We need a servo motor for the feed axes on our customers' machines and small robots, about 6,000 a year. It bolts to a machine wall or a gearbox and runs on our existing drive: three phases, up to 480 V, 21 A peak. I want 3 kW, so 9.5 N m at 3,000 rpm, with 27 N m peak and 4,000 rpm as the top speed. It has to turn smoothly at low speed. The axes are horizontal, so it needn't hold a load with the power off. It sits in still air up to 40 °C with coolant mist about, so IP65 including the shaft. Belts pull on the shaft: allow 1,900 N at mid-shaft at 1,000 rpm, 1,340 N at 3,000 rpm and 380 N along the shaft, with 15,000 hours from the bearings.

The interfaces are fixed. Pilot 130 j6, four 11 mm holes on a 165 mm circle, shaft end 24 k6 x 50 with an 8 x 7 x 40 key and an M8 thread in the end. Cable plugs are our M23 x 1 ones, 8-pole power and 12-pole signal, and the fitter must be able to send each cable rearward or to either side. The drive reads sine-cosine with RS-485 and has a thermistor input. After a power cut it must still know its position over at least 3,000 turns. Service must be able to change the position sensor without disturbing winding or bearings. Room: 255 mm behind the mounting face, 160 mm wide, 120 mm above the shaft axis. Keep it under 11.5 kg.

It's a mid-priced product: cost counts, but not ahead of life. We machine, paint, wind and assemble here, and have the usual suppliers for castings, forgings, profiles, stampings, sheet metal, mouldings, magnets and circuit boards.

The designer's answer:

**What the shaft asks for**

The power is 9.5 N m × 314 rad/s = 2,980 W. The belt load sets the bearings. With bearing centres 23.5 and 169.5 mm behind the mounting face, and the pull 25 mm in front of it, 1,900 N becomes 1,900 × 194.5/146 = 2,530 N at the front bearing and 630 N at the rear. The supply limits the winding's voltage at 4,000 rpm. Still air limits the heat, and the mounting circle suggests a body about 140 mm square.

**Getting 9.5 N m into 255 mm**

I take a permanent-magnet rotor inside a 66 mm stator bore, 60 mm long. The shear at the bore is 9.5/(2π × 0.033² × 0.060) = 23 kPa, which I expect still air and a metal mounting plate to carry. An induction motor avoids magnets, but I would allow it about half that shear. Its stack grows to 120 mm and the body from 234 to 294 mm, which is too long.

For the winding I compare coils spread over several slots with one coil on each tooth. Spread coils cross at the ends, need insulation where they cross, and have to be inserted in order. Single-tooth coils are wound in place by a needle and stand only 16 mm out of the stack. I choose twelve teeth and ten poles. That pair has 60 cogging steps a turn, one every 6 degrees, so I split the rotor into two packs set 3 degrees apart and their main ripples oppose each other. One sheet serves both: its poles stand 1.5 degrees off its key tongue, and the front pack is turned over.

Each coil has 98 turns of 0.85 mm wire. I estimate 95 V per 1,000 rpm, so 380 V at 4,000 rpm, below the 480 V supply. The torque constant is √3 × 95/104.7 = 1.57 N m/A, so 9.5 N m takes about 6.0 A. At peak the iron saturates, and this sets the stack's length. With 55 mm I estimate 27 N m at 20.8 A with cold magnets, but only about 25 N m when they are at 110 °C; the full figure would then need some 24 A, more than the drive gives. With 60 mm the warm peak is 25 × 60/55 = 27.3 N m.

Both cores are stamped from 0.5 mm electrical steel, 120 sheets each. Twenty N42UH magnets, 3.7 mm thick, are glued between nibs on the rotor sheets and banded with 0.3 mm of glass tape, which leaves 0.5 mm of air. At 4,000 rpm a magnet pulls outward with 0.0121 kg × 0.0303 m × 419² = 64 N. Ten in a row put 640/2π = 102 N into 9 mm² of band, or 11 MPa.

**Holding the stator without a pin**

The housing has one section from end to end, so I cut it from 6063 extrusion and bore it. A casting 150 mm long with one degree of draft would gain 2.6 mm of wall from end to end, and would need boring anyway.

The bore is 0.22 mm smaller than the 128 mm stator. Heated to 170 °C the housing opens by about 0.44 mm and slides over. At 110 °C aluminium has outgrown steel by 128 × 11e-6 × 90 = 0.13 mm, so 0.09 mm of grip is left. At the loose end of the tolerances only 0.02 to 0.03 mm is left. I estimate that this still holds 185 N m, over six times the peak.

**Bearings and ends**

A 6306 with a rating of about 28 kN lasts (28/2.53)³ = 1,360 million turns, or 22,600 hours at 1,000 rpm. At 3,000 rpm and 1,340 N it lasts about 21,000 hours. Thrust toward the shaft end is worse, because it adds to the 150 N of the rear bearing's wave washer: the equivalent load is then 0.56 × 1,785 + 1.9 × 530 = 2,007 N, and the life about 15,000 hours. A 6206, at 19.5 kN, gives 7,600 hours and is out. The front bearing locates the shaft, with its outer ring clamped by a screwed keeper. The rear 6205 slides against a wave washer, because between the bearings aluminium outgrows the steel shaft by 146 × 11e-6 × 80 = 0.13 mm. An O-ring in its seat resists creep when the seat is warm.

The shaft is C45. At the step behind the 24 mm end, bending is 47.5 N m/1,357 mm³ = 35 MPa, and 27 N m adds 10 MPa of shear. Even if the sharp corner triples the bending to 105 MPa, C45 stands about 250 MPa in rotating bending, and no section behind it bears more. The track under the seal lip is hardened to 55 HRC.

The front flange has a 12 mm plate, heavy for pressure die casting, so it is gravity die-cast in A356. The rear shield and cover have thinner walls and are pressure die-cast in A380. Spigots of 130 H7/g6 centre flange, housing and shield to within 0.04 mm at each joint, against the 0.5 mm air gap. Dowels in radial slots only set the angle. Eight M5 screws hold the flange. The rear bearing's 630 N puts 88 N m on that joint, or at most 88,000 × 71.6/20,512 = 307 N on one screw, whichever way the belt pulls, far below its preload of about 6,000 N. Their heads sit 0.5 mm below the mounting face.

**Wires, sensor and sealing**

Twenty-four coil ends have to become three phases and a star point. Hand-joined wires would fit, but at 6,000 motors a year I prefer a four-layer heavy-copper board on pegs above the end turns. It also takes the two ends of the thermistor string, three in series. Phases and thermistors leave by keyed plugs that pass through an 18 mm lead way, so the harness is finished on the bench. The earth lead has its own screw in the housing.

A resolver is tougher but knows only one turn. I buy a 36 mm sine-cosine encoder that counts 4,096 turns, and put it in its own chamber behind the rear bearing. Its 1:3 taper has a half angle of 9.5 degrees, so it lets go once the central screw is slack. A spring plate stops its body from turning and allows the shaft some end float.

The M23 receptacles are bought elbows that swivel 150 degrees each way. O-rings close the spigots, a sponge gasket squeezed from 3 to 1.9 mm closes the cover, and a 30 x 80 x 10 seal closes the shaft.

**Building and opening it**

The wound, impregnated stator goes into the hot housing from the rear. Flange, front bearing, keeper and rotor form a second unit, which enters from the front on a fixture. Nothing on the rotor exceeds 65 mm, so it all passes the 66 mm bore. Power connector, plugs and earth follow, then the rear shield, the encoder with its connector, and the cover. To change the encoder, service removes four cover screws, the plug, the central screw and two small ones, then sets the zero again.

**Check against the brief**

- 9.5 N m at 3,000 rpm in 40 °C air: to be tested. I estimate 118 to 141 °C in the winding and up to 153 °C at its hottest place. The wire stands 180 °C, but the thermistors trip at 155 °C; if they do so at full load, the motor must shed more heat.
- 27 N m peak at 21 A: to be tested. The 60 mm stack gives 25 × 60/55 = 27.3 N m warm. That is 1% to spare on an estimate, so the warm peak must be tested before the length is fixed.
- 4,000 rpm on 480 V: 380 V by estimate at no load, to be tested. What the winding's inductance adds under load has to be worked out.
- Smooth running: to be tested.
- Shaft loads and 15,000 hours: about 21,000 hours with the belt's pull alone, but only about 15,000, with no margin, at 3,000 rpm with full thrust toward the shaft end. That case and the grease's life near 100 °C are to be tested. The bearing's maker has to confirm both by calculation first, or a larger front bearing or a longer-lived grease is needed.
- IP65: to be tested.
- Mounting face, shaft end, plugs and drive signals: met, with 130 j6, four 11 mm holes on 165 mm, 24 k6 x 50, 8 x 7 x 40 key, M8, M23 x 1 with 8 and 12 poles, sine-cosine with RS-485, and thermistors.
- Cable directions: met for each cable by itself, missed for one pair. The signal cable can't go to the power connector's side while the power cable runs rearward, because the elbows foul each other. The 12 mm left above them won't let one pass over the other, so I ask the buyer: is this pair needed?
- 3,000 turns remembered: met, 4,096.
- Sensor change: met, as the rear shield, which holds the bearing, stays on.
- Room: met, at 234 mm long, 142 mm wide and 108 mm above the axis, against 255, 160 and 120 mm.
- Mass: my estimate is 10.0 kg, and adding up the pieces gives nearer 10.7 kg. Both are under 11.5 kg; to be weighed.
- Cost: not costed; quotes are needed before release.

The weak spots are mostly heat. Polyester slot liners are usually held to about 130 °C for long life, and I expect more, so the liners are aramid paper, which costs more but stands this heat. The internal plugs reach an estimated 104 to 121 °C against a rating of 125 °C. That is too close for an estimate: they have to be measured at full load, and plugs for more heat fitted if they pass it. The housing runs near 100 °C and must not be touched. It carries a hot-surface sign on its top, and the machine's guards must keep hands off it. There is no brake, so the shaft coasts when the drive lets go. The stop circuit must have the drive brake it first, and keep the machine's guards locked until it stands. The motor's manual, still to be written, must tell the machine's builder what guards and stop circuit it needs.

**What still holds up the release**

The warm peak holds up the motor's release until it is tested, because the stack may have to grow again. So does the cable question: if the buyer needs that pair, new places for the connectors have to be worked out, and the model below doesn't have them. The front bearing's life, the heat of winding and plugs, the voltage under load, the quotes and the other tests above are open too.

design.py (build123d, millimetres) builds the pieces and their assembly, and ends with product, the parts list, where each made piece names the folder of its shop programs. Its other words: bodies: what moves as one, the first standing still; joins: how the copies of a body hold; joints: a tree, each at 0 in the pose drawn; after: joints that move first; holds_by: the pair that keeps a setting, or hand, or load; loose: taken away before the rest moves; flexible: thin and springy; stops: copies that meet at the end of a range; cables: drawn only; order: each copy with the way it comes from, and how far; show: about six seconds of the product at work; stands: false if it is held, hung or bolted down; mounted: what a wall, door or bench holds; part_of: the larger machine; in_place: wound, tied or threaded where it sits; carries: the load of its use; yearly: how many are made in a year; spec: the ratings, loads, sizes and flows of such a product; drives: what moves each axis; tools: tool points with their payload; tolerances: datums, sizes and fits that matter, by piece. Part 1 of 3:

FILE: design.py
"""AC servo motor: 140 mm flange, one stack, 12 teeth and 10 poles, multiturn encoder, two swivelling M23 elbows.

Pieces on the motor's axis are built with z along the shaft toward the rear and y up. Most sizes named *_AT count from the mounting face.
"""
from functools import cache
from math import asin, atan, cos, degrees, radians, sin, sqrt, tan

from build123d import *


# Body section
FRAME = 140
HALF = FRAME / 2
TOP_HALF_W = 37
BEVEL_Y = 63.5
RELIEF_AT, RELIEF_R = 58, 9.5
LEDGE = RELIEF_AT - RELIEF_R
CROWN_R, CROWN_ANGLE = 71, 8
SHOULDER_X, SHOULDER_Y = 62.5, 45
EDGE_R = 1.5
PAD_X, PAD_TOP, PAD_BOTTOM, PAD_RAMP = 69, -10, -48, 20

# Stations along the axis
HOUSING_AT, SHIELD_AT, COVER_AT, BODY_L = 29, 179, 220, 234
STOCK = 0.5  # on the machined faces of pressure die castings
LEAD_IN = 0.5
EDGE_BREAK = 0.3  # on the cut edges of flange and housing that a hand meets
DRAFT_OUT, DRAFT_IN, DRAFT_PIN = 1, 2, 1.5

PLATE_T, PLATE_R = 12, 9
PILOT_D, PILOT_H, PILOT_BORE_R = 130, 3.5, 60
MOUNT_PCD, MOUNT_D = 165, 11
DISH_DEPTH, DISH_OUT_R, DISH_IN_R, LAND_R, LAND_AT = 5.5, 57.5, 49, 47.5, 1
TIE_NEAR, TIE_FAR = 42, 58
TIE_CLEAR_D, TIE_HEAD_D, TIE_HEAD_DEPTH, TIE_SCREW_L = 5.5, 9.5, 5.5, 35
SEAL_D, SEAL_END = 80, 11  # H8 seat of a 30 x 80 x 10 shaft seal to DIN 3760
WEB_T, RIB_T, RIB_COUNT = 5, 3.5, 8
FRONT_WEB_T, FRONT_HUB_R, FRONT_LIP_R, FRONT_RIB_TOP = 5, 41, 32, 19.5
FLANGE_STOCK, FLANGE_DRAFT, NECK_CORE_FLOOR = 1, 3, 14
KEEPER_PCD, KEEPER_OD, KEEPER_ID, KEEPER_T, KEEPER_NIP, KEEPER_BOSS_R = 85, 98, 64, 2, 0.2, 5
SPIGOT_D, SPIGOT_L, SPIGOT_PLAY, RECESS_L = 130, 8, 0.05, 9  # H7/g6: the housing enters the flange, and the rear shield the housing
CORD, GROOVE_W, GROOVE_DEPTH, GROOVE_FROM = 2, 2.6, 1.55, 2.5  # O-ring grooves to ISO 3601-2
DOWEL_D, DOWEL_L, DOWEL_XY, DOWEL_DEPTH = 3, 10, (-48.5, -48.5), 5
DOWEL_SLOT_L, DOWEL_SLOT_W = 3.6, 3.1  # radial, in flange and shield: the spigot centres, and the dowel only clocks

# Housing
HOUSING_L = SHIELD_AT - HOUSING_AT
EXTRUDED_BORE, SHOULDER_BORE, SLIDE_BORE = 123, 125.5, 128.5
SHRINK = 0.22  # stator in housing, on the diameter: 0.09 is left at 110 C, which holds some 870 N m, and the housing is heated to 170 C to take it
EARTH_AT, EARTH_R, EARTH_ANGLE, EARTH_TILT, EARTH_SEAT_D = 161, 67, 124, 35, 10  # the earth screw's seat in the bore, leaning toward the open rear end

# Rear shield, gasket and end cover
SHIELD_L = COVER_AT - SHIELD_AT
SHIELD_DRAFT = 0.8
SHIELD_WALL, SHIELD_TOP_WALL, LOBE_R = 4.5, 7.5, 7
REAR_HUB_R, REAR_HOLE_R, REAR_WALL_R, REAR_RIB_H = 31, 16, 60.5, 6
WELL_D, WELL_FLOOR, LIGHTENER_D, LIGHTENER_DEPTH = 8.2, 31, 8, 26.5
BOSS_TOP, ENCODER_BOSS_R = 11, 3.5
CREEP_CORD, CREEP_GROOVE_W, CREEP_GROOVE_DEPTH = 1.5, 2.1, 1.25  # the O-ring that keeps the sliding bearing from turning in its warm seat
M4_CLEAR_D, CORED_LEAD_D = 4.5, 3.1
GASKET_T, GASKET_GAP, GASKET_INSET, GASKET_HOLE_D, COVER_RIM = 3, 1.9, 1.5, 4.3, 1.4  # the cover's rim seats on the shield and squeezes the sponge by 1.1
COVER_L = BODY_L - COVER_AT
COVER_SIDE_IN, COVER_LEDGE_IN, COVER_TOP_IN = 4, 2, 0.5
COVER_WALL, COVER_SEAT, COVER_WELL_D, TAB_W, TAB_T, TAB_L, TAB_PLAY = 3, 7, 8, 4, 2.5, 3, 0.25
LABEL_W, LABEL_H, LABEL_T = 17, 22, 0.1
SIGN_SIDE, SIGN_AT = 50, 85  # the hot-surface sign on top of the housing

# Bearings to ISO 15, as bore, outside, width: 6306 locates, 6205 slides
FRONT_BEARING, FRONT_BEARING_AT = (30, 72, 19), 14
REAR_BEARING, WAVE_GAP = (25, 52, 15), 2
REAR_BEARING_AT = SHIELD_AT - WAVE_GAP - REAR_BEARING[2]
KEEPER_AT = FRONT_BEARING_AT + FRONT_BEARING[2]
JOURNAL_GRIP, SEAT_PLAY = 0.01, 0.02
BEARING_CLIP = (28.6, 1.6, 1.5)  # DIN 471 for 30, as groove diameter, groove width, thickness

# Stator
STACK_AT, SHEET_T, SHEETS = 60, 0.5, 120
STACK_L = SHEETS * SHEET_T
STACK_END = STACK_AT + STACK_L
TEETH, STATOR_D, STATOR_BORE = 12, 128, 66
TOOTH_W, SLOT_OPENING, SLOT_TOP, SLOT_BOTTOM, SLOT_R, SLOT_APEX_R = 9.5, 3.2, 35, 56, 1, 3
HALF_PITCH = 180 / TEETH
PIN_HOLE_D, PIN_HOLE_R, NOTCH_D, NOTCHES = 3, 60, 3, 6
INDEX_W, INDEX_DEPTH = 4, 1.5  # the notch by which the stacking, winding and shrinking fixtures clock the stator
LINER_T, LINER_PLAY, LINER_LIP, LINER_OVER = 0.25, 0.02, 3, 3  # it stands out of each end of the stack, for creepage
LINER_L = STACK_L + 2 * LINER_OVER
# 98 turns of 0.85 wire, 0.94 over the enamel; in straight layers the room holds 109. Two gaps make a lane of 3.2 for the winding needle.
WIRE_D, TURNS = 0.85, 98
COIL_IN = TOOTH_W / 2 + LINER_PLAY + LINER_T
COIL_FROM, COIL_TO, COIL_GAP = SLOT_TOP + 2, SLOT_BOTTOM - 0.4, 1.65
WEDGE_AT, WEDGE_W, WEDGE_T, WEDGE_H, WEDGE_RIB_ROOT, WEDGE_RIB_TIP = 36.1, 8.6, 1, 21, 1.3, 0.9  # the way from wire to iron round its head is 3.8 long
CHEEK_T, INNER_CHEEK_W, INNER_CHEEK_H, OUTER_CHEEK_W, OUTER_CHEEK_H, PEG_DEPTH = 1.5, 14.5, 13, 24, 19, 3
POST_XY, POST_D, POST_H, WIRE_SLOT_W = (58.7, 7), 3.4, 12.5, 2
TERMINAL_D, TERMINAL_L, TERMINAL_DEPTH, TERMINAL_GRIP = 1.2, 13, 4, 0.01
RING_PEG_R, RING_PEG_D, RING_PEG_H, RING_COLUMN_D = 58, 2.2, 2.5, 3.4
BOARD_AT = STACK_END + OUTER_CHEEK_H
BOARD_OD, BOARD_ID, BOARD_T, TERMINAL_HOLE_D, PEG_HOLE_D = 123, 68, 1.6, 1.6, 2.4
# Mega-Fit right-angle header, 2 x 2; lengths count from its mouth
HEADER_R, HEADER_ANGLE, HEADER_W, HEADER_L, HEADER_H, HEADER_PITCH = 41, 195, 12, 14.8, 12.6, 5.7
HEADER_ROWS, HEADER_HOLE_D, HEADER_PEG_AT, HEADER_PEG_D = (15.9, 21.4), 1.8, 8.6, 3
PLUG_NOSE, PLUG_L, CATCH_AT, CATCH_H, LATCH_PLAY = 9, 12, 4, 0.7, 0.25
# A thermistor between two coils of each of U, V and W, and their Micro-Fit upright header, 1 x 2
PTC_D, PTC_L, PTC_ANGLES, PTC_R = 4, 8, (15, 75, 135), 45
PTC_HEADER_R, PTC_HEADER_ANGLE, PTC_LEAD_R, PTC_PITCH, PTC_HOLE_D, PTC_PEG_XY, PTC_PEG_D = 43, 38, 37.5, 3, 1.02, (4.5, 1.96), 1.27
PTC_HEADER_W, PTC_HEADER_T, PTC_HEADER_H, PTC_PLUG_W, PTC_PLUG_NOSE, PTC_PLUG_L = 9.65, 3.8, 9.9, 6.85, 7, 7

# Rotor
POLES, CORE_FLATS, CORE_BORE, CORE_GRIP = 10, 57, 36, 0.04
CORE_HOLE_D, CORE_HOLE_R = 4, 22.5
INTERLOCK_D, INTERLOCK_H, INTERLOCK_R, INTERLOCK_ANGLE, INTERLOCK_CLEAR_D = 2, 0.25, 24.5, 54, 3
AIR_GAP, BAND_T, MAGNET_W, MAGNET_L, MAGNET_EDGE, SKEW = 0.5, 0.3, 16.4, 29.5, 0.3, 3  # a magnet is one sheet shorter than its pack
MAGNET_R = STATOR_BORE / 2 - AIR_GAP - BAND_T
NIB_H, NIB_PLAY, NIB_R = 1, 0.08, 0.25
BALANCE_D, BALANCE_T, BALANCE_BORE = 63, 3, 36.1
CORE_RING_D, CORE_RING_BORE, CORE_RING_L, CORE_RING_SPARE = 44, 35.99, 8, 3  # it is pressed home on the stack, whatever its height
TONGUE_ANGLE, CORE_KEYWAY_W, CORE_KEYWAY_FLOOR, TONGUE_W, TONGUE_TIP = -90, 6, 15.7, 5.9, 16

END_D, END_L = 24, 50
KEY_W, KEY_H, KEY_L, KEYWAY_DEPTH = 8, 7, 40, 4  # DIN 6885 A, under the cap's channel
KEYWAY_W, KEYWAY_L = 7.96, 40.2  # 8 P9
KEY_FLOOR = END_D / 2 - KEYWAY_DEPTH
SHOULDER_D, COLLAR_D, COLLAR_L, BACK_D, TAIL_D, TAIL_END = 37, 42, 5, 31, 20, SHIELD_AT + 6
TAPER_D, TAPER_SMALL_D, TAPER_L = 9.5, 6.5, 9  # the encoder's 1:3 taper

# Shaft seal, open side out, and shaft cap
SEAL_RIM_R, SEAL_FLOOR, SEAL_HUB_R, SEAL_HUB_AT, SEAL_NOSE_R, SEAL_NOSE_AT, SEAL_MARKS, SEAL_MARK_W = 37.8, 8.5, 22, 5, 19, 2, 18, 0.8
SEAL_GRIP, LIP_GRIP, LIP_AT, LIP_T, GARTER_R, GARTER_D = 0.15, 0.3, 3.7, 1.5, 18.4, 1.6
SEAL_CASE_R, SEAL_CASE_T, SEAL_SKIN = 39.2, 0.9, 0.5
TRACK_FROM, TRACK_TO, TRACK_DEPTH, TRACK_HRC = 1, 8, 1, 55  # the shaft is induction hardened under the lip, as DIN 3760 asks
CAP_L, CAP_WALL, CAP_COLLAR_D, CAP_COLLAR_T, CAP_TIP_R, CAP_DRAFT = 57, 1.5, 42, 1.5, 3, 0.5
CAP_PLAY, CAP_RIBS, CAP_RIB_W, CAP_RIB_L, CAP_GRIP = 0.15, 3, 1, 22, 0.2

# Encoder
ENCODER_D, ENCODER_L, ENCODER_SHAFT_D, ENCODER_EAR_R, SPRING_PLATE_T, SPRING_ARM_W, SPRING_EAR_D = 36, 31, 10, 24, 0.3, 4, 8
ENCODER_AT = SHIELD_AT + BOSS_TOP + SPRING_PLATE_T
ENCODER_SCREW_AT, ENCODER_PLUG_Z, ENCODER_PLUG_TOP = TAIL_END + 30, 22, 24

# Connectors: M23 x 1, base 26 square with holes 20 apart
POWER_AT, FEEDBACK_AT, CONNECTOR_Y = 156, 197, 23
BASE_W, BASE_R, BASE_HOLES, BASE_SEAT, BASE_H, BASE_TOP = 26, 3, 20, 6, 7, 9
POWER_SEAT_Y, SEAT_Y, SEAT_W, SEAT_R = 69.8, 69.3, 27, 3.5  # milled and left bare, so that the bases are earthed
LEAD_WAY_D = 18  # it passes the plugs of a finished harness
BUSH_L, BUSH_WALL, BUSH_PLAY, BUSH_SEAT_D, BUSH_SEAT_DEPTH = 15, 1.2, 0.15, 20, 1.2
BUSH_FLAT_X = BUSH_SEAT_D / 2 - 0.7  # the flat on the collar that keeps the gate's vestige off the seat
SOCKET_D, SOCKET_BACK, SOCKET_TOP, LID_SEAT, ELBOW_H = 27, 7, 34.5, 36.5, 38
BARREL_D, BARREL_Z, BARREL_END, CHIN_X = 25, 24.5, 24, 17
THREAD_D, SHELL_END, LID_SCREW_XY = 23, 37, (-4, 10)
BROW_X, BROW_H, LID_SLOT_R, LID_SLOT_ANGLE, LID_SLOT = -8, 1.5, 9.8, 22, (4.5, 1.6, 0.8)
SWIVEL_D, SWIVEL_BORE, SLEEVE_D, SLEEVE_FROM, SLEEVE_TO, STOP_ANGLE = 17.5, 14.5, 21, 2.5, 7.3, 30
SWIVEL_RANGE = 180 - STOP_ANGLE
SHELL_SEAT_D, CARRIER_D, CARRIER_FROM, CARRIER_TO, CONTACT_TIP = 21, 18, 14, 26, 34
EARTH_SPRING_W, EARTH_SPRING_T, EARTH_SPRING_L = 1.6, 0.3, 6

# Tapped holes as diameter, pitch, core drill, depth of thread, depth of core
TIE_TAP = (5, 0.8, 4.2, 13.5, 16.5)
SHIELD_TAP = (4, 0.7, 3.3, 11, 13.5)
COVER_TAP = (4, 0.7, 3.3, 10.5, 12.3)
KEEPER_TAP = (4, 0.7, 3.3, 9.5, 12)
EARTH_TAP = (4, 0.7, 3.3, 8, 9.3)
EAR_TAP = (3, 0.5, 2.5, 7, 8.5)
BASE_TAP = (2.5, 0.45, 2.05, 4.7, 5.4)
END_TAP = (8, 1.25, 6.8, 19, 25)
TAPER_TAP = (4, 0.7, 3.3, 22, 25)

# Bands of the fits, as lower and upper deviation
PILOT_BAND, END_BAND, JOURNAL_BAND = (-0.011, 0.014), (0.002, 0.015), (0.002, 0.011)  # j6, k6 and k5 to ISO 286
STATOR_BAND, CORE_BAND = (-0.05, 0.06), (-0.06, 0.01)  # the stator's rim and the rotor's bore as stamped

SIGNS = [(1, 1), (-1, 1), (-1, -1), (1, -1)]
UPPER_TIES = [(a * TIE_NEAR, b * TIE_FAR) for a, b in SIGNS]
SIDE_TIES = [(a * TIE_FAR, b * TIE_NEAR) for a, b in SIGNS]
BASE_SCREWS = [(a * BASE_HOLES / 2, b * BASE_HOLES / 2) for a, b in SIGNS]
EARS = [(ENCODER_EAR_R, 0), (-ENCODER_EAR_R, 0)]
UP = (Align.CENTER, Align.CENTER, Align.MIN)
DOWN = (Align.CENTER, Align.CENTER, Align.MAX)


def polar(r, angle):
    return r * cos(radians(angle)), r * sin(radians(angle))


def turned(point, angle):
    """A point (x, y, ...) turned about the origin."""
    c, s = polar(1, angle)
    return (point[0] * c - point[1] * s, point[0] * s + point[1] * c, *point[2:])


def slope(depth, angle):
    return depth * tan(radians(angle))


MOUNT_HOLES = [polar(MOUNT_PCD / 2, 45 + 90 * k) for k in range(4)]
KEEPER_HOLES = [polar(KEEPER_PCD / 2, 45 + 90 * k) for k in range(4)]
POWER_CONTACTS = [(-3, 4.5), (3, 4.5), (-5, -0.8), (5, -0.8)]
EARTH_CONTACT = POWER_CONTACTS[3]
AUXILIARY_CONTACTS = [polar(6.3, 270 + a) for a in (-39, -13, 13, 39)]
FEEDBACK_CONTACTS = [polar(6, 90 + 40 * k) for k in range(9)] + [polar(2.2, 30 + 120 * k) for k in range(3)]
HEADER_PINS = [turned((HEADER_R + side * HEADER_PITCH / 2, row), HEADER_ANGLE) for row in HEADER_ROWS for side in (1, -1)]
HEADER_PEG = turned((HEADER_R, HEADER_PEG_AT), HEADER_ANGLE)
PTC_PINS, PTC_LEADS = [[turned((r, side * PTC_PITCH / 2), PTC_HEADER_ANGLE) for side in (-1, 1)] for r in (PTC_HEADER_R, PTC_LEAD_R)]
PTC_PEGS = [turned((PTC_HEADER_R - PTC_PEG_XY[1], side * PTC_PEG_XY[0]), PTC_HEADER_ANGLE) for side in (-1, 1)]
TOOTH_ANGLES = [k * 360 / TEETH for k in range(TEETH)]
POSTS = [(POST_XY[0], side * POST_XY[1]) for side in (-1, 1)]  # of a coil's start and end
TERMINALS = [turned(post, angle) for angle in TOOTH_ANGLES for post in POSTS]
INTERLOCKS = [(a * INTERLOCK_R * cos(radians(INTERLOCK_ANGLE)), b * INTERLOCK_R * sin(radians(INTERLOCK_ANGLE))) for a, b in SIGNS]


def outline(points, plane=Plane.XZ):
    """A closed sketch through (u, v) or (u, v, corner radius); on Plane.XZ it is a half section, radius against z."""
    with BuildSketch(plane) as sketch:
        Polygon(*[p[:2] for p in points], align=None)
        for u, v, r in [p for p in points if len(p) > 2]:
            fillet(sketch.vertices().sort_by_distance((u, v, 0))[0], r)
    return sketch.sketch


def tapped_hole(tap):
    """The room of a tapped hole that goes down from the origin."""
    d, _, core, thread, depth = tap
    with BuildPart() as hole:
        revolve(outline([(0, 0), (d / 2, 0), (d / 2, -thread), (core / 2, -thread), (core / 2, -depth), (0, -depth - slope(core / 2, 20))]), Axis.Z)
    return hole.part


def cone(d, z0, z1, angle=DRAFT_PIN):
    """A boss or cored hole, d across at z0, that narrows toward z1."""
    with BuildPart() as pin:
        revolve(outline([(0, z0), (d / 2, z0), (d / 2 - slope(abs(z1 - z0), angle), z1), (0, z1)]), Axis.Z)
    return pin.part


def flank_x(y):
    """Half the body's width at height y, on the flat beside the crown."""
    return (CROWN_R - abs(y) * sin(radians(CROWN_ANGLE))) / cos(radians(CROWN_ANGLE))


def four_quarters(quarter, crown):
    """The corners of a section, from the one on +x and those that follow it up to the top."""
    half = [(x, -y, *r) for x, y, *r in quarter[::-1]] + [crown] + quarter
    return half + [(-x, -y, *r) for x, y, *r in half]


def body_corners(top_in=0, side_in=0, ledge_in=0):
    """The section that flange neck, housing, shield and cover share: flat top and bottom, crowned sides, relieved corners."""
    wall, ledge = LEDGE - top_in, LEDGE - top_in - ledge_in
    quarter = [
        (flank_x(SHOULDER_Y) - side_in, SHOULDER_Y - top_in - ledge_in, EDGE_R), (SHOULDER_X - side_in, ledge, EDGE_R), (wall, ledge, RELIEF_R - side_in),
        (wall, BEVEL_Y - top_in, EDGE_R), (TOP_HALF_W - top_in / 4, HALF - top_in, EDGE_R)]
    return four_quarters(quarter, (flank_x(0) - side_in, 0, CROWN_R - side_in))


def chamber_corners(top_in=0, side_in=0):
    """The encoder chamber: it follows the body's section and leaves a lobe round each screw; the top wall carries the connector."""
    lobe, inner = TIE_NEAR - LOBE_R, TIE_FAR - LOBE_R
    quarter = [(flank_x(lobe) - SHIELD_WALL, lobe, 3), (inner, lobe, 5), (inner, TIE_NEAR + 1, 2), (TIE_NEAR + 1, inner, 2), (lobe, inner, 5), (lobe, HALF - SHIELD_WALL, 3)]
    section = four_quarters(quarter, (flank_x(0) - SHIELD_WALL, 0, CROWN_R - SHIELD_WALL))
    return [(x * (1 - side_in / HALF), min(y, HALF - SHIELD_TOP_WALL) * (1 - top_in / HALF), r) for x, y, r in section]


def set_in(corners, by):
    """The corners of a section that lies evenly inside the given one."""
    inner = []
    for a, b, c in zip(corners[-1:] + corners, corners, corners[1:] + corners[:1]):
        before, after = [Vector(p[1] - q[1], q[0] - p[0]).normalized() for p, q in ((a, b), (b, c))]
        x, y, _ = Vector(*b[:2]) + (before + after) * by / (1 + before.dot(after))
        inner.append((x, y, max(0.5, b[2] - by if before.cross(after).Z > 0 else b[2] + by)))
    return inner


def body_section(z=0, *insets):
    return outline(body_corners(*insets), Plane.XY.offset(z))


def chamber_section(z=0, *insets):
    return outline(chamber_corners(*insets), Plane.XY.offset(z))


def drafted(section, z0, z1, angle):
    """A section on Plane.XY, drawn from z0 to z1 and narrowing on the way."""
    way = (0, 0, 1 if z1 > z0 else -1)
    with BuildPart() as prism:
        extrude(section, amount=abs(z1 - z0), dir=way)
        draft(prism.faces().filter_by(Axis.Z, reverse=True), Plane((0, 0, 0), z_dir=way), angle)
    return prism.part.moved(Location((0, 0, z0)))


def side_pad(rows):
    """The flat low on each side, lofted through rows of z, half width and lower edge."""
    with BuildPart() as pad:
        loft([outline([(flank_x(PAD_BOTTOM) - 8, low), (x, low, EDGE_R), (x, PAD_TOP), (flank_x(PAD_BOTTOM) - 8, PAD_TOP)], Plane.XY.offset(z)) for z, x, low in rows], ruled=True)
        mirror(about=Plane.YZ)
    return pad.part


def ribs(r0, r1, z0, z1, angle):
    """Drafted radial ribs that rise from z0 to z1."""
    half = RIB_T / 2 + slope(abs(z1 - z0), angle)
    with BuildPart() as star:
        with PolarLocations(0, RIB_COUNT):
            add(drafted(outline([(r0, -half), (r1, -half), (r1, half), (r0, half)], Plane.XY), z0, z1, angle))
    return star.part


def rim_at(piece, z):
    """The outer edge of a piece's largest face at that level."""
    return piece.faces().filter_by(Plane.XY).filter_by_position(Axis.Z, z - 0.01, z + 0.01).sort_by(SortBy.AREA)[-1].outer_wire()


def recess_path(z):
    """The seat of a spigot, from the joint face at z forward, with a lead-in for the O-ring."""
    return [(SPIGOT_D / 2 + LEAD_IN, z), (SPIGOT_D / 2, z - 3 * LEAD_IN), (SPIGOT_D / 2, z - RECESS_L)]


def groove(floor_r, z0, z1, mouth_r):
    """The room of a turned groove."""
    with BuildPart() as ring:
        revolve(outline([(floor_r, z0), (mouth_r, z0), (mouth_r, z1), (floor_r, z1)]), Axis.Z)
    return ring.part


# Turned contours as radius and z, in the order in which they are cut
BEYOND = FRAME  # a radius outside every piece
FRONT_SEAT_R, REAR_SEAT_R = (FRONT_BEARING[1] + SEAT_PLAY) / 2, (REAR_BEARING[1] + SEAT_PLAY) / 2
FRONT_HUB_END = KEEPER_AT - KEEPER_NIP
PILOT_PATH = [(PILOT_D / 2 - LEAD_IN, -PILOT_H), (PILOT_D / 2, LEAD_IN - PILOT_H), (PILOT_D / 2, 0)]
SEAL_SEAT_PATH = [(SEAL_D / 2 + LEAD_IN, LAND_AT), (SEAL_D / 2, LAND_AT + 2 * LEAD_IN), (SEAL_D / 2, SEAL_END)]
FRONT_SEAT_PATH = [(FRONT_SEAT_R + LEAD_IN, FRONT_HUB_END), (FRONT_SEAT_R, FRONT_HUB_END - LEAD_IN), (FRONT_SEAT_R, FRONT_BEARING_AT)]
RECESS_PATH = recess_path(HOUSING_AT)
REAR_HUB_END = REAR_BEARING_AT - SHIELD_AT
REAR_SEAT_PATH = [(REAR_SEAT_R + LEAD_IN, REAR_HUB_END), (REAR_SEAT_R, REAR_HUB_END + LEAD_IN), (REAR_SEAT_R, 0)]
CREEP_AT = REAR_HUB_END + REAR_BEARING[2] / 2
CREEP_GROOVE = (REAR_BEARING[1] / 2 + CREEP_GROOVE_DEPTH, CREEP_AT - CREEP_GROOVE_W / 2, CREEP_AT + CREEP_GROOVE_W / 2)
SPIGOT_R = (SPIGOT_D - SPIGOT_PLAY) / 2
SPIGOT_PATH = [(SPIGOT_R - LEAD_IN, -SPIGOT_L), (SPIGOT_R, LEAD_IN - SPIGOT_L), (SPIGOT_R, 0)]
SPIGOT_GROOVE = (SPIGOT_D / 2 - GROOVE_DEPTH, -GROOVE_FROM - GROOVE_W, -GROOVE_FROM)
STACK_FROM = STACK_AT - HOUSING_AT
STATOR_SEAT_R = (STATOR_D - SHRINK) / 2
HOUSING_BORE_PATH = [
    *recess_path(HOUSING_L), (SLIDE_BORE / 2, HOUSING_L - RECESS_L - 1), (SLIDE_BORE / 2, STACK_FROM + STACK_L + 3), (STATOR_SEAT_R, STACK_FROM + STACK_L + 1),
    (STATOR_SEAT_R, STACK_FROM), (SHOULDER_BORE / 2, STACK_FROM), (SHOULDER_BORE / 2, 6), (EXTRUDED_BORE / 2, 4)]
FRONT_JOURNAL_R, REAR_JOURNAL_R, CORE_SEAT_R = (FRONT_BEARING[0] + JOURNAL_GRIP) / 2, (REAR_BEARING[0] + JOURNAL_GRIP) / 2, (CORE_BORE + CORE_GRIP) / 2
END_R = (END_D + JOURNAL_GRIP) / 2
COLLAR_END = STACK_AT - BALANCE_T
CORE_RING_AT = STACK_END + BALANCE_T
CORE_SEAT_END = CORE_RING_AT + CORE_RING_L + CORE_RING_SPARE
CORE_RING_PATH = [(CORE_RING_BORE / 2 + LEAD_IN, 0), (CORE_RING_BORE / 2, 2 * LEAD_IN), (CORE_RING_BORE / 2, CORE_RING_L)]
CLIP_GROOVE = (BEARING_CLIP[0] / 2, FRONT_BEARING_AT - BEARING_CLIP[1], FRONT_BEARING_AT)
SHAFT_FRONT_PATH = [
    (END_R - 1, -END_L), (END_R, 1 - END_L), (END_R, 0), (FRONT_JOURNAL_R - LEAD_IN, 0), (FRONT_JOURNAL_R, 1), (FRONT_JOURNAL_R, KEEPER_AT),
    (SHOULDER_D / 2, KEEPER_AT), (SHOULDER_D / 2, COLLAR_END - COLLAR_L - (COLLAR_D - SHOULDER_D) / 2), (COLLAR_D / 2, COLLAR_END - COLLAR_L)]
SHAFT_REAR_PATH = [
    (TAIL_D / 2 - LEAD_IN, TAIL_END), (TAIL_D / 2, TAIL_END - LEAD_IN), (TAIL_D / 2, SHIELD_AT - 1), (REAR_JOURNAL_R - LEAD_IN, SHIELD_AT - 1), (REAR_JOURNAL_R, SHIELD_AT - WAVE_GAP),
    (REAR_JOURNAL_R, REAR_BEARING_AT), (BACK_D / 2, REAR_BEARING_AT), (BACK_D / 2, CORE_SEAT_END), (CORE_SEAT_R - LEAD_IN, CORE_SEAT_END), (CORE_SEAT_R, CORE_SEAT_END - 2),
    (CORE_SEAT_R, COLLAR_END), (COLLAR_D / 2, COLLAR_END)]
END_CENTRE_D = 12


@cache
def flange_casting():
    """The front flange as it leaves the gravity die, which parts at the mounting face: a thick plate, and a cored neck round a ribbed hub."""
    stock, web = FLANGE_STOCK, DISH_DEPTH + FRONT_WEB_T
    hub_top, neck, pilot, room = FRONT_HUB_END + stock, HOUSING_AT + stock, PILOT_D / 2 + stock, SPIGOT_D / 2 - stock
    with BuildPart() as casting:
        with BuildSketch(Plane.XY.offset(-stock)):
            RectangleRounded(FRAME, FRAME, PLATE_R)
        extrude(amount=PLATE_T + stock, taper=DRAFT_OUT)  # draft on the plate's edge and the neck
        add(drafted(body_section(), -stock, neck, DRAFT_OUT))
        # room inside the neck, and the bearing hub
        revolve(outline([(0, web), (room - slope(neck - web, FLANGE_DRAFT), web, 3), (room, neck), (0, neck)]), Axis.Z, mode=Mode.SUBTRACT)
        revolve(outline([(0, web - 1), (LAND_R + 2, web - 1), (LAND_R + 2, web), (FRONT_HUB_R + 2, web, 3), (FRONT_HUB_R, hub_top), (0, hub_top)]), Axis.Z)
        # ribs and the keeper's bosses
        add(ribs(FRONT_HUB_R - 2, room + 1, web - 1, FRONT_RIB_TOP, FLANGE_DRAFT))
        with Locations(*KEEPER_HOLES):
            add(cone(2 * (KEEPER_BOSS_R + slope(hub_top - web, FLANGE_DRAFT)), web - 1, hub_top, FLANGE_DRAFT))
        # pilot, dished groove and land
        revolve(outline([(0, -PILOT_H - stock), (pilot, -PILOT_H - stock), (pilot + 0.2, -stock, 1), (pilot + 2, -stock), (pilot + 2, 0), (0, 0)]), Axis.Z)
        revolve(outline([
            (0, -PILOT_H - 2), (PILOT_BORE_R + 0.5, -PILOT_H - 2), (DISH_OUT_R, DISH_DEPTH, 3), (DISH_IN_R, DISH_DEPTH, 2), (LAND_R, LAND_AT), (LAND_R - 0.3, LAND_AT - stock), (0, LAND_AT - stock)]),
            Axis.Z, mode=Mode.SUBTRACT)
        # seats, cored from both sides
        seal, seat, lip, floor = SEAL_D / 2 - stock, FRONT_SEAT_R - stock, FRONT_LIP_R - stock, FRONT_BEARING_AT + stock
        revolve(outline([
            (0, -stock), (seal + 0.2, -stock), (seal - 0.4, SEAL_END - stock, 2), (lip, SEAL_END - stock), (lip - 0.4, floor),
            (seat - 0.8, floor, 2), (seat + 0.2, hub_top + 1), (0, hub_top + 1)]), Axis.Z, mode=Mode.SUBTRACT)
        # cored holes that thin the neck's corners
        with Locations(*UPPER_TIES, *SIDE_TIES):
            add(cone(LIGHTENER_D, neck, NECK_CORE_FLOOR, FLANGE_DRAFT), mode=Mode.SUBTRACT)
    return casting.part


@cache
def make_front_flange():
    far = HOUSING_AT + 2 * SPIGOT_L
    with BuildPart() as flange:
        add(flange_casting())
        # mounting face, pilot, land and the seal's seat
        revolve(outline([(0, -PILOT_H), *PILOT_PATH, (BEYOND, 0), (BEYOND, -far), (0, -far)]), Axis.Z, mode=Mode.SUBTRACT)
        revolve(outline([(0, -PILOT_H), (DISH_IN_R, -PILOT_H), (DISH_IN_R, LAND_AT), *SEAL_SEAT_PATH, (FRONT_LIP_R, SEAL_END), (FRONT_LIP_R, far), (0, far)]), Axis.Z, mode=Mode.SUBTRACT)
        # joint face, the seat of the housing's spigot, hub face and bearing seat
        revolve(outline([(KEEPER_OD / 2, far), (BEYOND, far), (BEYOND, HOUSING_AT), *RECESS_PATH, (KEEPER_OD / 2, HOUSING_AT - RECESS_L)]), Axis.Z, mode=Mode.SUBTRACT)
        revolve(outline([(0, far), (KEEPER_OD / 2, far), (KEEPER_OD / 2, FRONT_HUB_END), *FRONT_SEAT_PATH, (0, FRONT_BEARING_AT)]), Axis.Z, mode=Mode.SUBTRACT)
        with Locations(Plane.XY.rotated((180, 0, 0))):
            with Locations(*MOUNT_HOLES):
                Hole(MOUNT_D / 2, PLATE_T + 1)
            with Locations(*UPPER_TIES, *SIDE_TIES):
                CounterBoreHole(TIE_CLEAR_D / 2, TIE_HEAD_D / 2, TIE_HEAD_DEPTH, HOUSING_AT)
        with Locations(*[(x, y, FRONT_HUB_END) for x, y in KEEPER_HOLES]):
            add(tapped_hole(KEEPER_TAP), mode=Mode.SUBTRACT)
        with Locations((*DOWEL_XY, HOUSING_AT)):
            add(dowel_slot(DOWEL_XY), mode=Mode.SUBTRACT)
        # broken edges: the rims of plate and neck, the mounting holes and the counterbores
        mouths = [edge for edge in flange.edges().filter_by(GeomType.CIRCLE) if edge.is_closed and round(2 * edge.radius, 1) in (MOUNT_D, TIE_HEAD_D) and round(edge.arc_center.Z, 1) in (0, PLATE_T)]
        chamfer([*rim_at(flange.part, 0).edges(), *rim_at(flange.part, HOUSING_AT).edges(), *mouths], EDGE_BREAK)
    return flange.part


def dowel_hole():
    """A reamed hole that goes down from the origin."""
    depth = DOWEL_DEPTH + 0.5
    with BuildPart() as hole:
        revolve(outline([(0, 0), (DOWEL_D / 2, 0), (DOWEL_D / 2, -depth), (DOWEL_D / 2 - 0.1, -depth), (DOWEL_D / 2 - 0.1, -depth - 0.6), (0, -depth - 0.6 - slope(DOWEL_D / 2 - 0.1, 20))]), Axis.Z)
    return hole.part


def dowel_slot(radial):
    """A slot that goes down from the origin and lies along that direction, milled from the dowel's drilled hole."""
    with BuildPart() as slot:
        add(dowel_hole())
        with BuildSketch(Plane((0, 0, 0), x_dir=(*radial, 0))):
            SlotOverall(DOWEL_SLOT_L, DOWEL_SLOT_W)
        extrude(amount=-DOWEL_DEPTH - 0.5)
    return slot.part


def connector_plane(x, y, z):
    """The face on which a connector stands, in the coordinates of housing or shield."""
    return Plane((x, y, z), x_dir=(0, 0, 1), z_dir=(0, 1, 0))


def connector_seat(seat):
    """The room that is cut for a connector: its bare seat, lead way and screws."""
    with BuildPart() as room:
        with BuildSketch():
            RectangleRounded(SEAT_W, SEAT_W, SEAT_R)
        extrude(amount=2)
        Cylinder(BUSH_SEAT_D / 2, BUSH_SEAT_DEPTH, align=DOWN)
        Cylinder(LEAD_WAY_D / 2, BUSH_L, align=DOWN)
        with Locations(*BASE_SCREWS):
            add(tapped_hole(BASE_TAP))
    return seat * room.part


# In the housing's coordinates: z points out of the hole, and x the way in which the lug leaves its seat
EARTH_SEAT = Plane((*polar(EARTH_R, EARTH_ANGLE), EARTH_AT - HOUSING_AT), x_dir=(*polar(-sin(radians(EARTH_TILT)), EARTH_ANGLE), -cos(radians(EARTH_TILT))),
                   z_dir=(*polar(-cos(radians(EARTH_TILT)), EARTH_ANGLE), sin(radians(EARTH_TILT))))


@cache
def make_housing():
    with BuildPart() as housing:
        extrude(body_section(), amount=HOUSING_L)
        chamfer(housing.edges().filter_by(Plane.XY), EDGE_BREAK)
        # spigot with its groove; the seat of the shield's spigot, the stator's seat and its shoulder
        revolve(outline([(0, -SPIGOT_L), *SPIGOT_PATH, (0, 0)]), Axis.Z)
        add(groove(*SPIGOT_GROOVE, BEYOND), mode=Mode.SUBTRACT)
        revolve(outline([(0, HOUSING_L), *HOUSING_BORE_PATH, (EXTRUDED_BORE / 2, -SPIGOT_L), (0, -SPIGOT_L)]), Axis.Z, mode=Mode.SUBTRACT)
        with Locations(*[Location((x, y, 0), (180, 0, 0)) for x, y in UPPER_TIES + SIDE_TIES]):
            add(tapped_hole(TIE_TAP), mode=Mode.SUBTRACT)
        with Locations(*[(x, y, HOUSING_L) for x, y in SIDE_TIES]):
            add(tapped_hole(SHIELD_TAP), mode=Mode.SUBTRACT)
        with Locations(Location((*DOWEL_XY, 0), (180, 0, 0)), (*DOWEL_XY, HOUSING_L)):
            add(dowel_hole(), mode=Mode.SUBTRACT)
        add(connector_seat(connector_plane(CONNECTOR_Y, POWER_SEAT_Y, POWER_AT - HOUSING_AT)), mode=Mode.SUBTRACT)
        with Locations(EARTH_SEAT):
            Cylinder(EARTH_SEAT_D / 2, EARTH_SEAT_D, align=UP, mode=Mode.SUBTRACT)
            add(tapped_hole(EARTH_TAP), mode=Mode.SUBTRACT)
    return housing.part


@cache
def shield_casting():
    """The rear shield as it leaves the die, which parts at the gasket face."""
    top, tip, hub_tip = SHIELD_L + STOCK, -SPIGOT_L - STOCK, REAR_HUB_END - STOCK
    with BuildPart() as casting:
        add(drafted(body_section(), top, -STOCK, SHIELD_DRAFT))
        add(side_pad([(0, flank_x(SHOULDER_Y) - 2, 1 - SHOULDER_Y), (PAD_RAMP, PAD_X - slope(top - PAD_RAMP, SHIELD_DRAFT), PAD_BOTTOM + 0.5), (top, PAD_X, PAD_BOTTOM)]))
        # encoder chamber
        add(drafted(chamber_section(), top, WEB_T, DRAFT_PIN), mode=Mode.SUBTRACT)
        fillet(casting.edges().filter_by_position(Axis.Z, WEB_T - 0.1, WEB_T + 0.1).filter_by(lambda e: e.bounding_box().size.Z < 0.1), 1.5)
        # spigot, bearing hub and ribs
        revolve(outline([(SPIGOT_D / 2 + 1.5 * STOCK, 0), (SPIGOT_D / 2 + STOCK, tip), (REAR_WALL_R + 0.5, tip), (REAR_WALL_R, -STOCK, 1), (REAR_WALL_R - 2, -STOCK), (REAR_WALL_R - 2, 0)]), Axis.Z)
        revolve(outline([(0, 0), (0, hub_tip), (REAR_HUB_R, hub_tip), (REAR_HUB_R + 0.6, -STOCK, 1), (REAR_HUB_R + 2.6, -STOCK), (REAR_HUB_R + 2.6, 0)]), Axis.Z)
        add(ribs(REAR_HUB_R - 2, REAR_WALL_R + 2, 0, -REAR_RIB_H, DRAFT_IN))
        # bosses for the encoder's spring plate and the dowel
        with Locations(*EARS):
            add(cone(2 * ENCODER_BOSS_R + 1, WEB_T - 1, BOSS_TOP + STOCK, 4))
        with Locations(DOWEL_XY):
            add(cone(6.5, WEB_T - 1, WEB_T + 2.5, 4))
        # cored seat, screw wells and lightening holes
        seat = REAR_SEAT_R - STOCK
        revolve(outline([(0, hub_tip - 1), (seat, hub_tip - 1), (seat - 0.7, -STOCK, 1), (REAR_HOLE_R, -STOCK), (REAR_HOLE_R + 0.5, WEB_T + 1), (0, WEB_T + 1)]), Axis.Z, mode=Mode.SUBTRACT)
        with Locations(*SIDE_TIES):
            add(cone(WELL_D, top, WELL_FLOOR, DRAFT_IN), mode=Mode.SUBTRACT)
        with Locations(*UPPER_TIES, *SIDE_TIES):
            add(cone(LIGHTENER_D, -STOCK, LIGHTENER_DEPTH, DRAFT_IN), mode=Mode.SUBTRACT)
        with Locations(*UPPER_TIES):
            add(cone(CORED_LEAD_D, top, top - 12, DRAFT_IN), mode=Mode.SUBTRACT)
    return casting.part


@cache
def make_rear_shield():
    far = REAR_HUB_END - 2
    with BuildPart() as shield:
        add(shield_casting())
        # joint face, spigot with its groove, hub face and bearing seat with its groove
        revolve(outline([(REAR_WALL_R - 2, -SPIGOT_L), *SPIGOT_PATH, (BEYOND, 0), (BEYOND, far), (REAR_WALL_R - 2, far)]), Axis.Z, mode=Mode.SUBTRACT)
        add(groove(*SPIGOT_GROOVE, BEYOND), mode=Mode.SUBTRACT)
        revolve(outline([(0, far), (REAR_HUB_R + 2, far), (REAR_HUB_R + 2, REAR_HUB_END), *REAR_SEAT_PATH, (0, 0)]), Axis.Z, mode=Mode.SUBTRACT)
        add(groove(*CREEP_GROOVE, REAR_HOLE_R), mode=Mode.SUBTRACT)
        # gasket face and boss faces
        with Locations((0, 0, SHIELD_L)):
            Cylinder(BEYOND, 1, align=UP, mode=Mode.SUBTRACT)
        with Locations(*[(x, y, BOSS_TOP) for x, y in EARS]):
            Cylinder(ENCODER_BOSS_R + 1, 1, align=UP, mode=Mode.SUBTRACT)
        for places, z, tap in ((UPPER_TIES, SHIELD_L, COVER_TAP), (EARS, BOSS_TOP, EAR_TAP)):
            with Locations(*[(x, y, z) for x, y in places]):
                add(tapped_hole(tap), mode=Mode.SUBTRACT)
        with Locations(*[(x, y, WELL_FLOOR) for x, y in SIDE_TIES]):
            Hole(M4_CLEAR_D / 2, WELL_FLOOR)
        with Locations(Location((*DOWEL_XY, 0), (180, 0, 0))):
            add(dowel_slot((DOWEL_XY[0], -DOWEL_XY[1])), mode=Mode.SUBTRACT)
        add(connector_seat(connector_plane(-CONNECTOR_Y, SEAT_Y, FEEDBACK_AT - SHIELD_AT)), mode=Mode.SUBTRACT)
    return shield.part


@cache
def make_end_cover():
    with BuildPart() as cover:
        loft([body_section(), body_section(GASKET_GAP, 0.03, 0.03), body_section(COVER_L, COVER_TOP_IN, COVER_SIDE_IN, COVER_LEDGE_IN)], ruled=True)
        add(side_pad([(0, PAD_X, PAD_BOTTOM), (COVER_L, PAD_X - COVER_SIDE_IN, PAD_BOTTOM + COVER_LEDGE_IN + COVER_TOP_IN)]))
        # the gasket's recess, hollow, locating tabs, lightening holes and screw wells
        extrude(outline(set_in(body_corners(), COVER_RIM), Plane.XY), amount=GASKET_GAP, mode=Mode.SUBTRACT)
        loft([chamber_section(), chamber_section(COVER_L - COVER_WALL, 2 * COVER_TOP_IN, COVER_SIDE_IN - 1)], ruled=True, mode=Mode.SUBTRACT)
        for angle, wall in ((0, CROWN_R - SHIELD_WALL), (90, HALF - SHIELD_TOP_WALL), (180, CROWN_R - SHIELD_WALL), (270, HALF - SHIELD_WALL)):
            tip = wall - TAB_PLAY
            side = [(tip - TAB_T + 0.3, -TAB_L), (tip - 0.6, -TAB_L), (tip, GASKET_GAP), (wall + 0.5, GASKET_GAP), (wall + 0.5, COVER_L - 2), (tip - TAB_T - 3, COVER_L - 2)]
            tab = drafted(outline([(0, -TAB_W / 2), (FRAME, -TAB_W / 2), (FRAME, TAB_W / 2), (0, TAB_W / 2)], Plane.XY), COVER_L, -TAB_L, 3)
            with PolarLocations(0, 1, angle):
                add(tab & extrude(outline(side), amount=TAB_W, both=True, mode=Mode.PRIVATE))
        with Locations(*SIDE_TIES):
            add(cone(6, 0, COVER_L - COVER_WALL - 1, 12), mode=Mode.SUBTRACT)
        with Locations(*UPPER_TIES):
            add(cone(COVER_WELL_D + 0.5, COVER_L, COVER_SEAT, 4), mode=Mode.SUBTRACT)
            add(cone(M4_CLEAR_D + 0.7, COVER_SEAT, 0, 4), mode=Mode.SUBTRACT)
    return cover.part


@cache
def make_cover_gasket():
    """Its adhesive back is stuck into the cover's recess; it is drawn at its free thickness, into the shield that squeezes it."""
    with BuildPart() as gasket:
        extrude(outline(set_in(body_corners(), GASKET_INSET), Plane.XY), amount=GASKET_T)
        extrude(chamber_section(), amount=GASKET_T, mode=Mode.SUBTRACT)
        with Locations(*UPPER_TIES):
            Hole(GASKET_HOLE_D / 2)
    return gasket.part


@cache
def make_seal_case():
    """The steel cup inside the seal's rubber; it shows in the radial marks."""
    floor = SEAL_FLOOR + SEAL_SKIN
    with BuildPart() as case:
        revolve(outline([
            (SEAL_HUB_R - LIP_T / 2, floor), (SEAL_CASE_R - SEAL_CASE_T, floor), (SEAL_CASE_R - SEAL_CASE_T, LAND_AT + SEAL_SKIN), (SEAL_CASE_R, LAND_AT + SEAL_SKIN),
            (SEAL_CASE_R, floor + SEAL_CASE_T, SEAL_CASE_T), (SEAL_HUB_R - LIP_T / 2, floor + SEAL_CASE_T)]), Axis.Z)
    return case.part


@cache
def make_shaft_seal():
    """The black ring. Its rubber rim is drawn 0.15 into the flange's bore, and its lip 0.3 into the shaft."""
    rim, lip, spring_floor = SEAL_D / 2 + SEAL_GRIP, FRONT_JOURNAL_R - LIP_GRIP, GARTER_R - GARTER_D / 2
    with BuildPart() as seal:
        revolve(outline([
            (lip, LIP_AT), (lip + LIP_T, SEAL_NOSE_AT), (SEAL_NOSE_R, SEAL_NOSE_AT), (SEAL_NOSE_R, SEAL_NOSE_AT + 0.6), (spring_floor, LIP_AT - 0.7), (spring_floor, LIP_AT + 0.7),
            (GARTER_R, SEAL_HUB_AT), (SEAL_HUB_R, SEAL_HUB_AT, 0.8), (SEAL_HUB_R + 0.3, SEAL_FLOOR, 0.5), (SEAL_RIM_R - 2, SEAL_FLOOR), (SEAL_RIM_R - 2, LAND_AT),
            (rim - 0.3, LAND_AT), (rim, LAND_AT + 1), (rim, SEAL_END - 1.2), (rim - 0.6, SEAL_END), (SEAL_HUB_R - LIP_T, SEAL_END),
            (SEAL_HUB_R - LIP_T, SEAL_HUB_AT + LIP_T), (lip + LIP_T, SEAL_HUB_AT + LIP_T)]), Axis.Z)
        # the rim has a facet from each mark to the next
        with BuildSketch(Plane.XY.offset(LAND_AT)):
            RegularPolygon(SEAL_RIM_R, SEAL_MARKS, rotation=90)
            Circle(SEAL_RIM_R - 4, mode=Mode.SUBTRACT)
        extrude(amount=SEAL_FLOOR - LAND_AT, taper=3, mode=Mode.SUBTRACT)
        with BuildSketch(Plane.XY.offset(SEAL_FLOOR)):
            with PolarLocations((SEAL_HUB_R + SEAL_RIM_R) / 2, SEAL_MARKS, 90):
                Rectangle(SEAL_RIM_R - SEAL_HUB_R - 2, SEAL_MARK_W)
        extrude(amount=SEAL_SKIN, mode=Mode.SUBTRACT)
        add(make_seal_case(), mode=Mode.SUBTRACT)
    return seal.part


def make_garter_spring():  # its coils as one ring
    return o_ring(2 * GARTER_R - GARTER_D, GARTER_D)


@cache
def make_shaft_cap():
    """Its thin wall springs over three ribs, which grip the end of the shaft; the collar stops at the shaft's shoulder."""
    def bore(z):
        return END_D / 2 + CAP_PLAY + slope(z + END_L - 1, CAP_DRAFT)

    def channel(wall):
        w, h = KEY_W / 2 + 0.6 + wall, KEY_FLOOR + KEY_H + 0.6 + wall
        return drafted(outline([(-w, -h, 0.7 + wall), (w, -h, 0.7 + wall), (w, 0), (-w, 0)], Plane.XY), 0, 2 * CAP_WALL + 1 - wall - CAP_L, CAP_DRAFT)

    with BuildPart() as cap:
        revolve(outline([
            (0, -CAP_L), (bore(-CAP_L) + CAP_WALL, -CAP_L, CAP_TIP_R), (bore(-CAP_COLLAR_T) + CAP_WALL, -CAP_COLLAR_T, 1), (CAP_COLLAR_D / 2, -CAP_COLLAR_T, 0.7), (CAP_COLLAR_D / 2, 0), (0, 0)]), Axis.Z)
        add(channel(CAP_WALL - 0.1))
        revolve(outline([(0, 0), (bore(0) + LEAD_IN, 0), (bore(-LEAD_IN), -LEAD_IN), (bore(CAP_WALL - CAP_L), CAP_WALL - CAP_L, CAP_TIP_R - CAP_WALL), (0, CAP_WALL - CAP_L)]), Axis.Z, mode=Mode.SUBTRACT)
        add(channel(0), mode=Mode.SUBTRACT)
        crest, root, z0 = END_D / 2 - CAP_GRIP, bore(-CAP_L) + CAP_WALL / 2, 1 - CAP_L
        rib = outline([(crest - 0.1, z0), (root, z0), (root, z0 + CAP_RIB_L + 3), (crest + 0.1, z0 + CAP_RIB_L)])
        with PolarLocations(0, CAP_RIBS, 90):
            add(extrude(rib, amount=CAP_RIB_W / 2, both=True, mode=Mode.PRIVATE))
    return cap.part


KEY_PLANE = Plane((0, -KEY_FLOOR, -END_L / 2), x_dir=(0, 0, 1), z_dir=(0, -1, 0))


def make_key():
    with BuildPart() as key:
        with BuildSketch():
            SlotOverall(KEY_L, KEY_W)
        extrude(amount=KEY_H)
        chamfer(key.edges().filter_by(Plane.XY), 0.3)
    return key.part

@cache
def make_shaft():
    with BuildPart() as shaft:
        revolve(outline([(0, -END_L), *SHAFT_FRONT_PATH, *SHAFT_REAR_PATH[::-1], (0, TAIL_END)]), Axis.Z)
        add(groove(*CLIP_GROOVE, COLLAR_D), mode=Mode.SUBTRACT)
        # keyway for the tongues of sheets and balance plates
        with BuildSketch(Plane((0, -CORE_KEYWAY_FLOOR, (COLLAR_END + CORE_SEAT_END) / 2), x_dir=(0, 0, 1), z_dir=(0, -1, 0))):
            SlotCenterToCenter(CORE_SEAT_END - COLLAR_END, CORE_KEYWAY_W)
        extrude(amount=COLLAR_D / 2, mode=Mode.SUBTRACT)
        # keyway, tight on the key
        with BuildSketch(KEY_PLANE):
            SlotOverall(KEYWAY_L, KEYWAY_W)
        extrude(amount=KEY_H, mode=Mode.SUBTRACT)
        # tapped centre hole
        with Locations(Location((0, 0, -END_L), (180, 0, 0))):
            add(tapped_hole(END_TAP), mode=Mode.SUBTRACT)
        revolve(outline([(0, -END_L), (END_CENTRE_D / 2, -END_L), (0, slope(END_CENTRE_D / 2, 60) - END_L)]), Axis.Z, mode=Mode.SUBTRACT)
        # the encoder's taper and draw thread
        with Locations((0, 0, TAIL_END)):
            add(tapped_hole(TAPER_TAP), mode=Mode.SUBTRACT)
        revolve(outline([(0, TAIL_END), (TAPER_D / 2, TAIL_END), (TAPER_SMALL_D / 2, TAIL_END - TAPER_L), (TAPER_SMALL_D / 2, TAIL_END - TAPER_L - 1), (0, TAIL_END - TAPER_L - 1)]), Axis.Z, mode=Mode.SUBTRACT)
    return shaft.part


POLE_ANGLES = [SKEW / 2 + k * 360 / POLES for k in range(POLES)]
POLE_SEAT = [(CORE_FLATS / 2 + rise, side * (MAGNET_W / 2 + NIB_PLAY), NIB_R) for side, rise in ((-1, NIB_H), (-1, 0), (1, 0), (1, NIB_H))]  # a magnet's flat between two nibs
ROTOR_OUTLINE = [turned(corner, angle) for angle in POLE_ANGLES for corner in POLE_SEAT]


def tongue_corners(bore):
    """The tongue on +x that enters the shaft's keyway, from the rim of the bore and back to it."""
    root = polar(bore / 2, degrees(asin(TONGUE_W / bore)))
    return [(root[0], -root[1]), (TONGUE_TIP, -root[1], 0.5), (TONGUE_TIP, root[1], 0.5), root]


def keyed_bore(bore):
    with BuildSketch() as hole:
        Circle(bore / 2)
        add(outline([*tongue_corners(bore), (bore, 0)], Plane.XY), mode=Mode.SUBTRACT)
    return hole.sketch


@cache
def make_rotor_sheet():
    """Its poles stand half the skew off the tongue. The die interlocks the sheets to packs of half the stack, and the front pack is turned over."""
    with BuildPart() as sheet:
        extrude(outline(ROTOR_OUTLINE, Plane.XY), amount=SHEET_T)
        extrude(keyed_bore(CORE_BORE), amount=SHEET_T, mode=Mode.SUBTRACT)
        with PolarLocations(CORE_HOLE_R, POLES, POLE_ANGLES[0]):
            Hole(CORE_HOLE_D / 2)
        with Locations(*INTERLOCKS):
            Cylinder(INTERLOCK_D / 2, SHEET_T + INTERLOCK_H, align=UP)
            Cylinder(INTERLOCK_D / 2, INTERLOCK_H, align=UP, mode=Mode.SUBTRACT)
    return sheet.part


@cache
def make_magnet():
    with BuildPart() as magnet:
        with BuildSketch():
            Circle(MAGNET_R)
            with Locations((CORE_FLATS / 2, 0)):
                Rectangle(MAGNET_R, MAGNET_W, align=(Align.MIN, Align.CENTER), mode=Mode.INTERSECT)
        extrude(amount=MAGNET_L)
        chamfer(magnet.edges().filter_by(Axis.Z).group_by(Axis.X)[0], MAGNET_EDGE)
    return magnet.part


def tube(outside, bore, length):
    with BuildPart() as ring:
        Cylinder(outside / 2, length, align=UP)
        Hole(bore / 2)
    return ring.part


@cache
def make_magnet_band():
    return tube(2 * (MAGNET_R + BAND_T), 2 * MAGNET_R, STACK_L)


@cache
def make_balance_plate():
    with BuildPart() as plate:
        Cylinder(BALANCE_D / 2, BALANCE_T, align=UP)
        extrude(keyed_bore(BALANCE_BORE), amount=BALANCE_T, mode=Mode.SUBTRACT)
        with Locations(*INTERLOCKS):
            Hole(INTERLOCK_CLEAR_D / 2)
    return plate.part


def make_core_ring():
    with BuildPart() as ring:
        revolve(outline([*CORE_RING_PATH, (CORE_RING_D / 2, CORE_RING_L), (CORE_RING_D / 2, 0)]), Axis.Z)
    return ring.part


def slot_side(inset=0):
    """One side of a slot, from its apex along the tooth on +x to the tooth's tip, set in by inset."""
    apex = SLOT_BOTTOM - inset
    return [(apex, slope(apex, HALF_PITCH), SLOT_APEX_R - inset), (apex, TOOTH_W / 2 + inset, SLOT_R - inset), (SLOT_TOP + inset, TOOTH_W / 2 + inset, SLOT_R - inset)]


def both_sides(side):
    """That side, and its mirror image along the next tooth."""
    return [turned((x, -y, *r), 2 * HALF_PITCH) for x, y, *r in side[:0:-1]] + side


TIP_Y = slope(SLOT_TOP, HALF_PITCH) - SLOT_OPENING / 2 / cos(radians(HALF_PITCH))
SLOT_OUTLINE = both_sides(slot_side() + [(SLOT_TOP, TIP_Y), (SLOT_TOP - 5, TIP_Y - slope(5, HALF_PITCH))])
INDEX_NOTCH = [(a * INDEX_W / 2, b * INDEX_DEPTH - STATOR_D / 2, 0.4) for a, b in SIGNS]


@cache
def make_stator_sheet():
    with BuildPart() as sheet:
        with BuildSketch():
            Circle(STATOR_D / 2)
            Circle(STATOR_BORE / 2, mode=Mode.SUBTRACT)
            with PolarLocations(0, TEETH):
                add(outline(SLOT_OUTLINE, Plane.XY), mode=Mode.SUBTRACT)
            # stacking holes, which then take the insulators' pegs, and weld notches
            with PolarLocations(PIN_HOLE_R, TEETH):
                Circle(PIN_HOLE_D / 2, mode=Mode.SUBTRACT)
            with PolarLocations(STATOR_D / 2 + NOTCH_D / 4, NOTCHES):
                Circle(NOTCH_D / 2, mode=Mode.SUBTRACT)
            add(outline(INDEX_NOTCH, Plane.XY), mode=Mode.SUBTRACT)
        extrude(amount=SHEET_T)
    return sheet.part


def liner_line(inset):
    return both_sides(slot_side(inset) + [(SLOT_TOP + inset, TOOTH_W / 2 + LINER_LIP)])


@cache
def make_slot_liner():
    with BuildPart() as liner:
        extrude(outline(liner_line(LINER_PLAY) + liner_line(LINER_PLAY + LINER_T)[::-1], Plane.XY), amount=LINER_L, dir=(0, 0, 1))
    return liner.part


@cache
def make_slot_wedge():
    """It lies along x. Its head shuts the slot over the liner's lips, and its rib rises between the two coils."""
    roof = WEDGE_T + slope((WEDGE_W - WEDGE_RIB_ROOT) / 2, HALF_PITCH)
    side = [(WEDGE_W / 2, 0), (WEDGE_W / 2 - 0.03, WEDGE_T), (WEDGE_RIB_ROOT / 2, roof, 0.4), (WEDGE_RIB_TIP / 2, WEDGE_H)]
    nose = [(LINER_L / 2 - 1, -WEDGE_W / 2 - 0.5), (LINER_L / 2, 0.5 - WEDGE_W / 2), (LINER_L / 2, WEDGE_W / 2 - 0.5), (LINER_L / 2 - 1, WEDGE_W / 2 + 0.5)]
    with BuildPart() as wedge:
        extrude(outline(side + [(-y, *rest) for y, *rest in side[::-1]], Plane.YZ), amount=LINER_L, both=True)
        add(drafted(outline(nose + [(-x, -y) for x, y in nose], Plane.XY), 0, WEDGE_H, DRAFT_OUT), mode=Mode.INTERSECT)
    return wedge.part
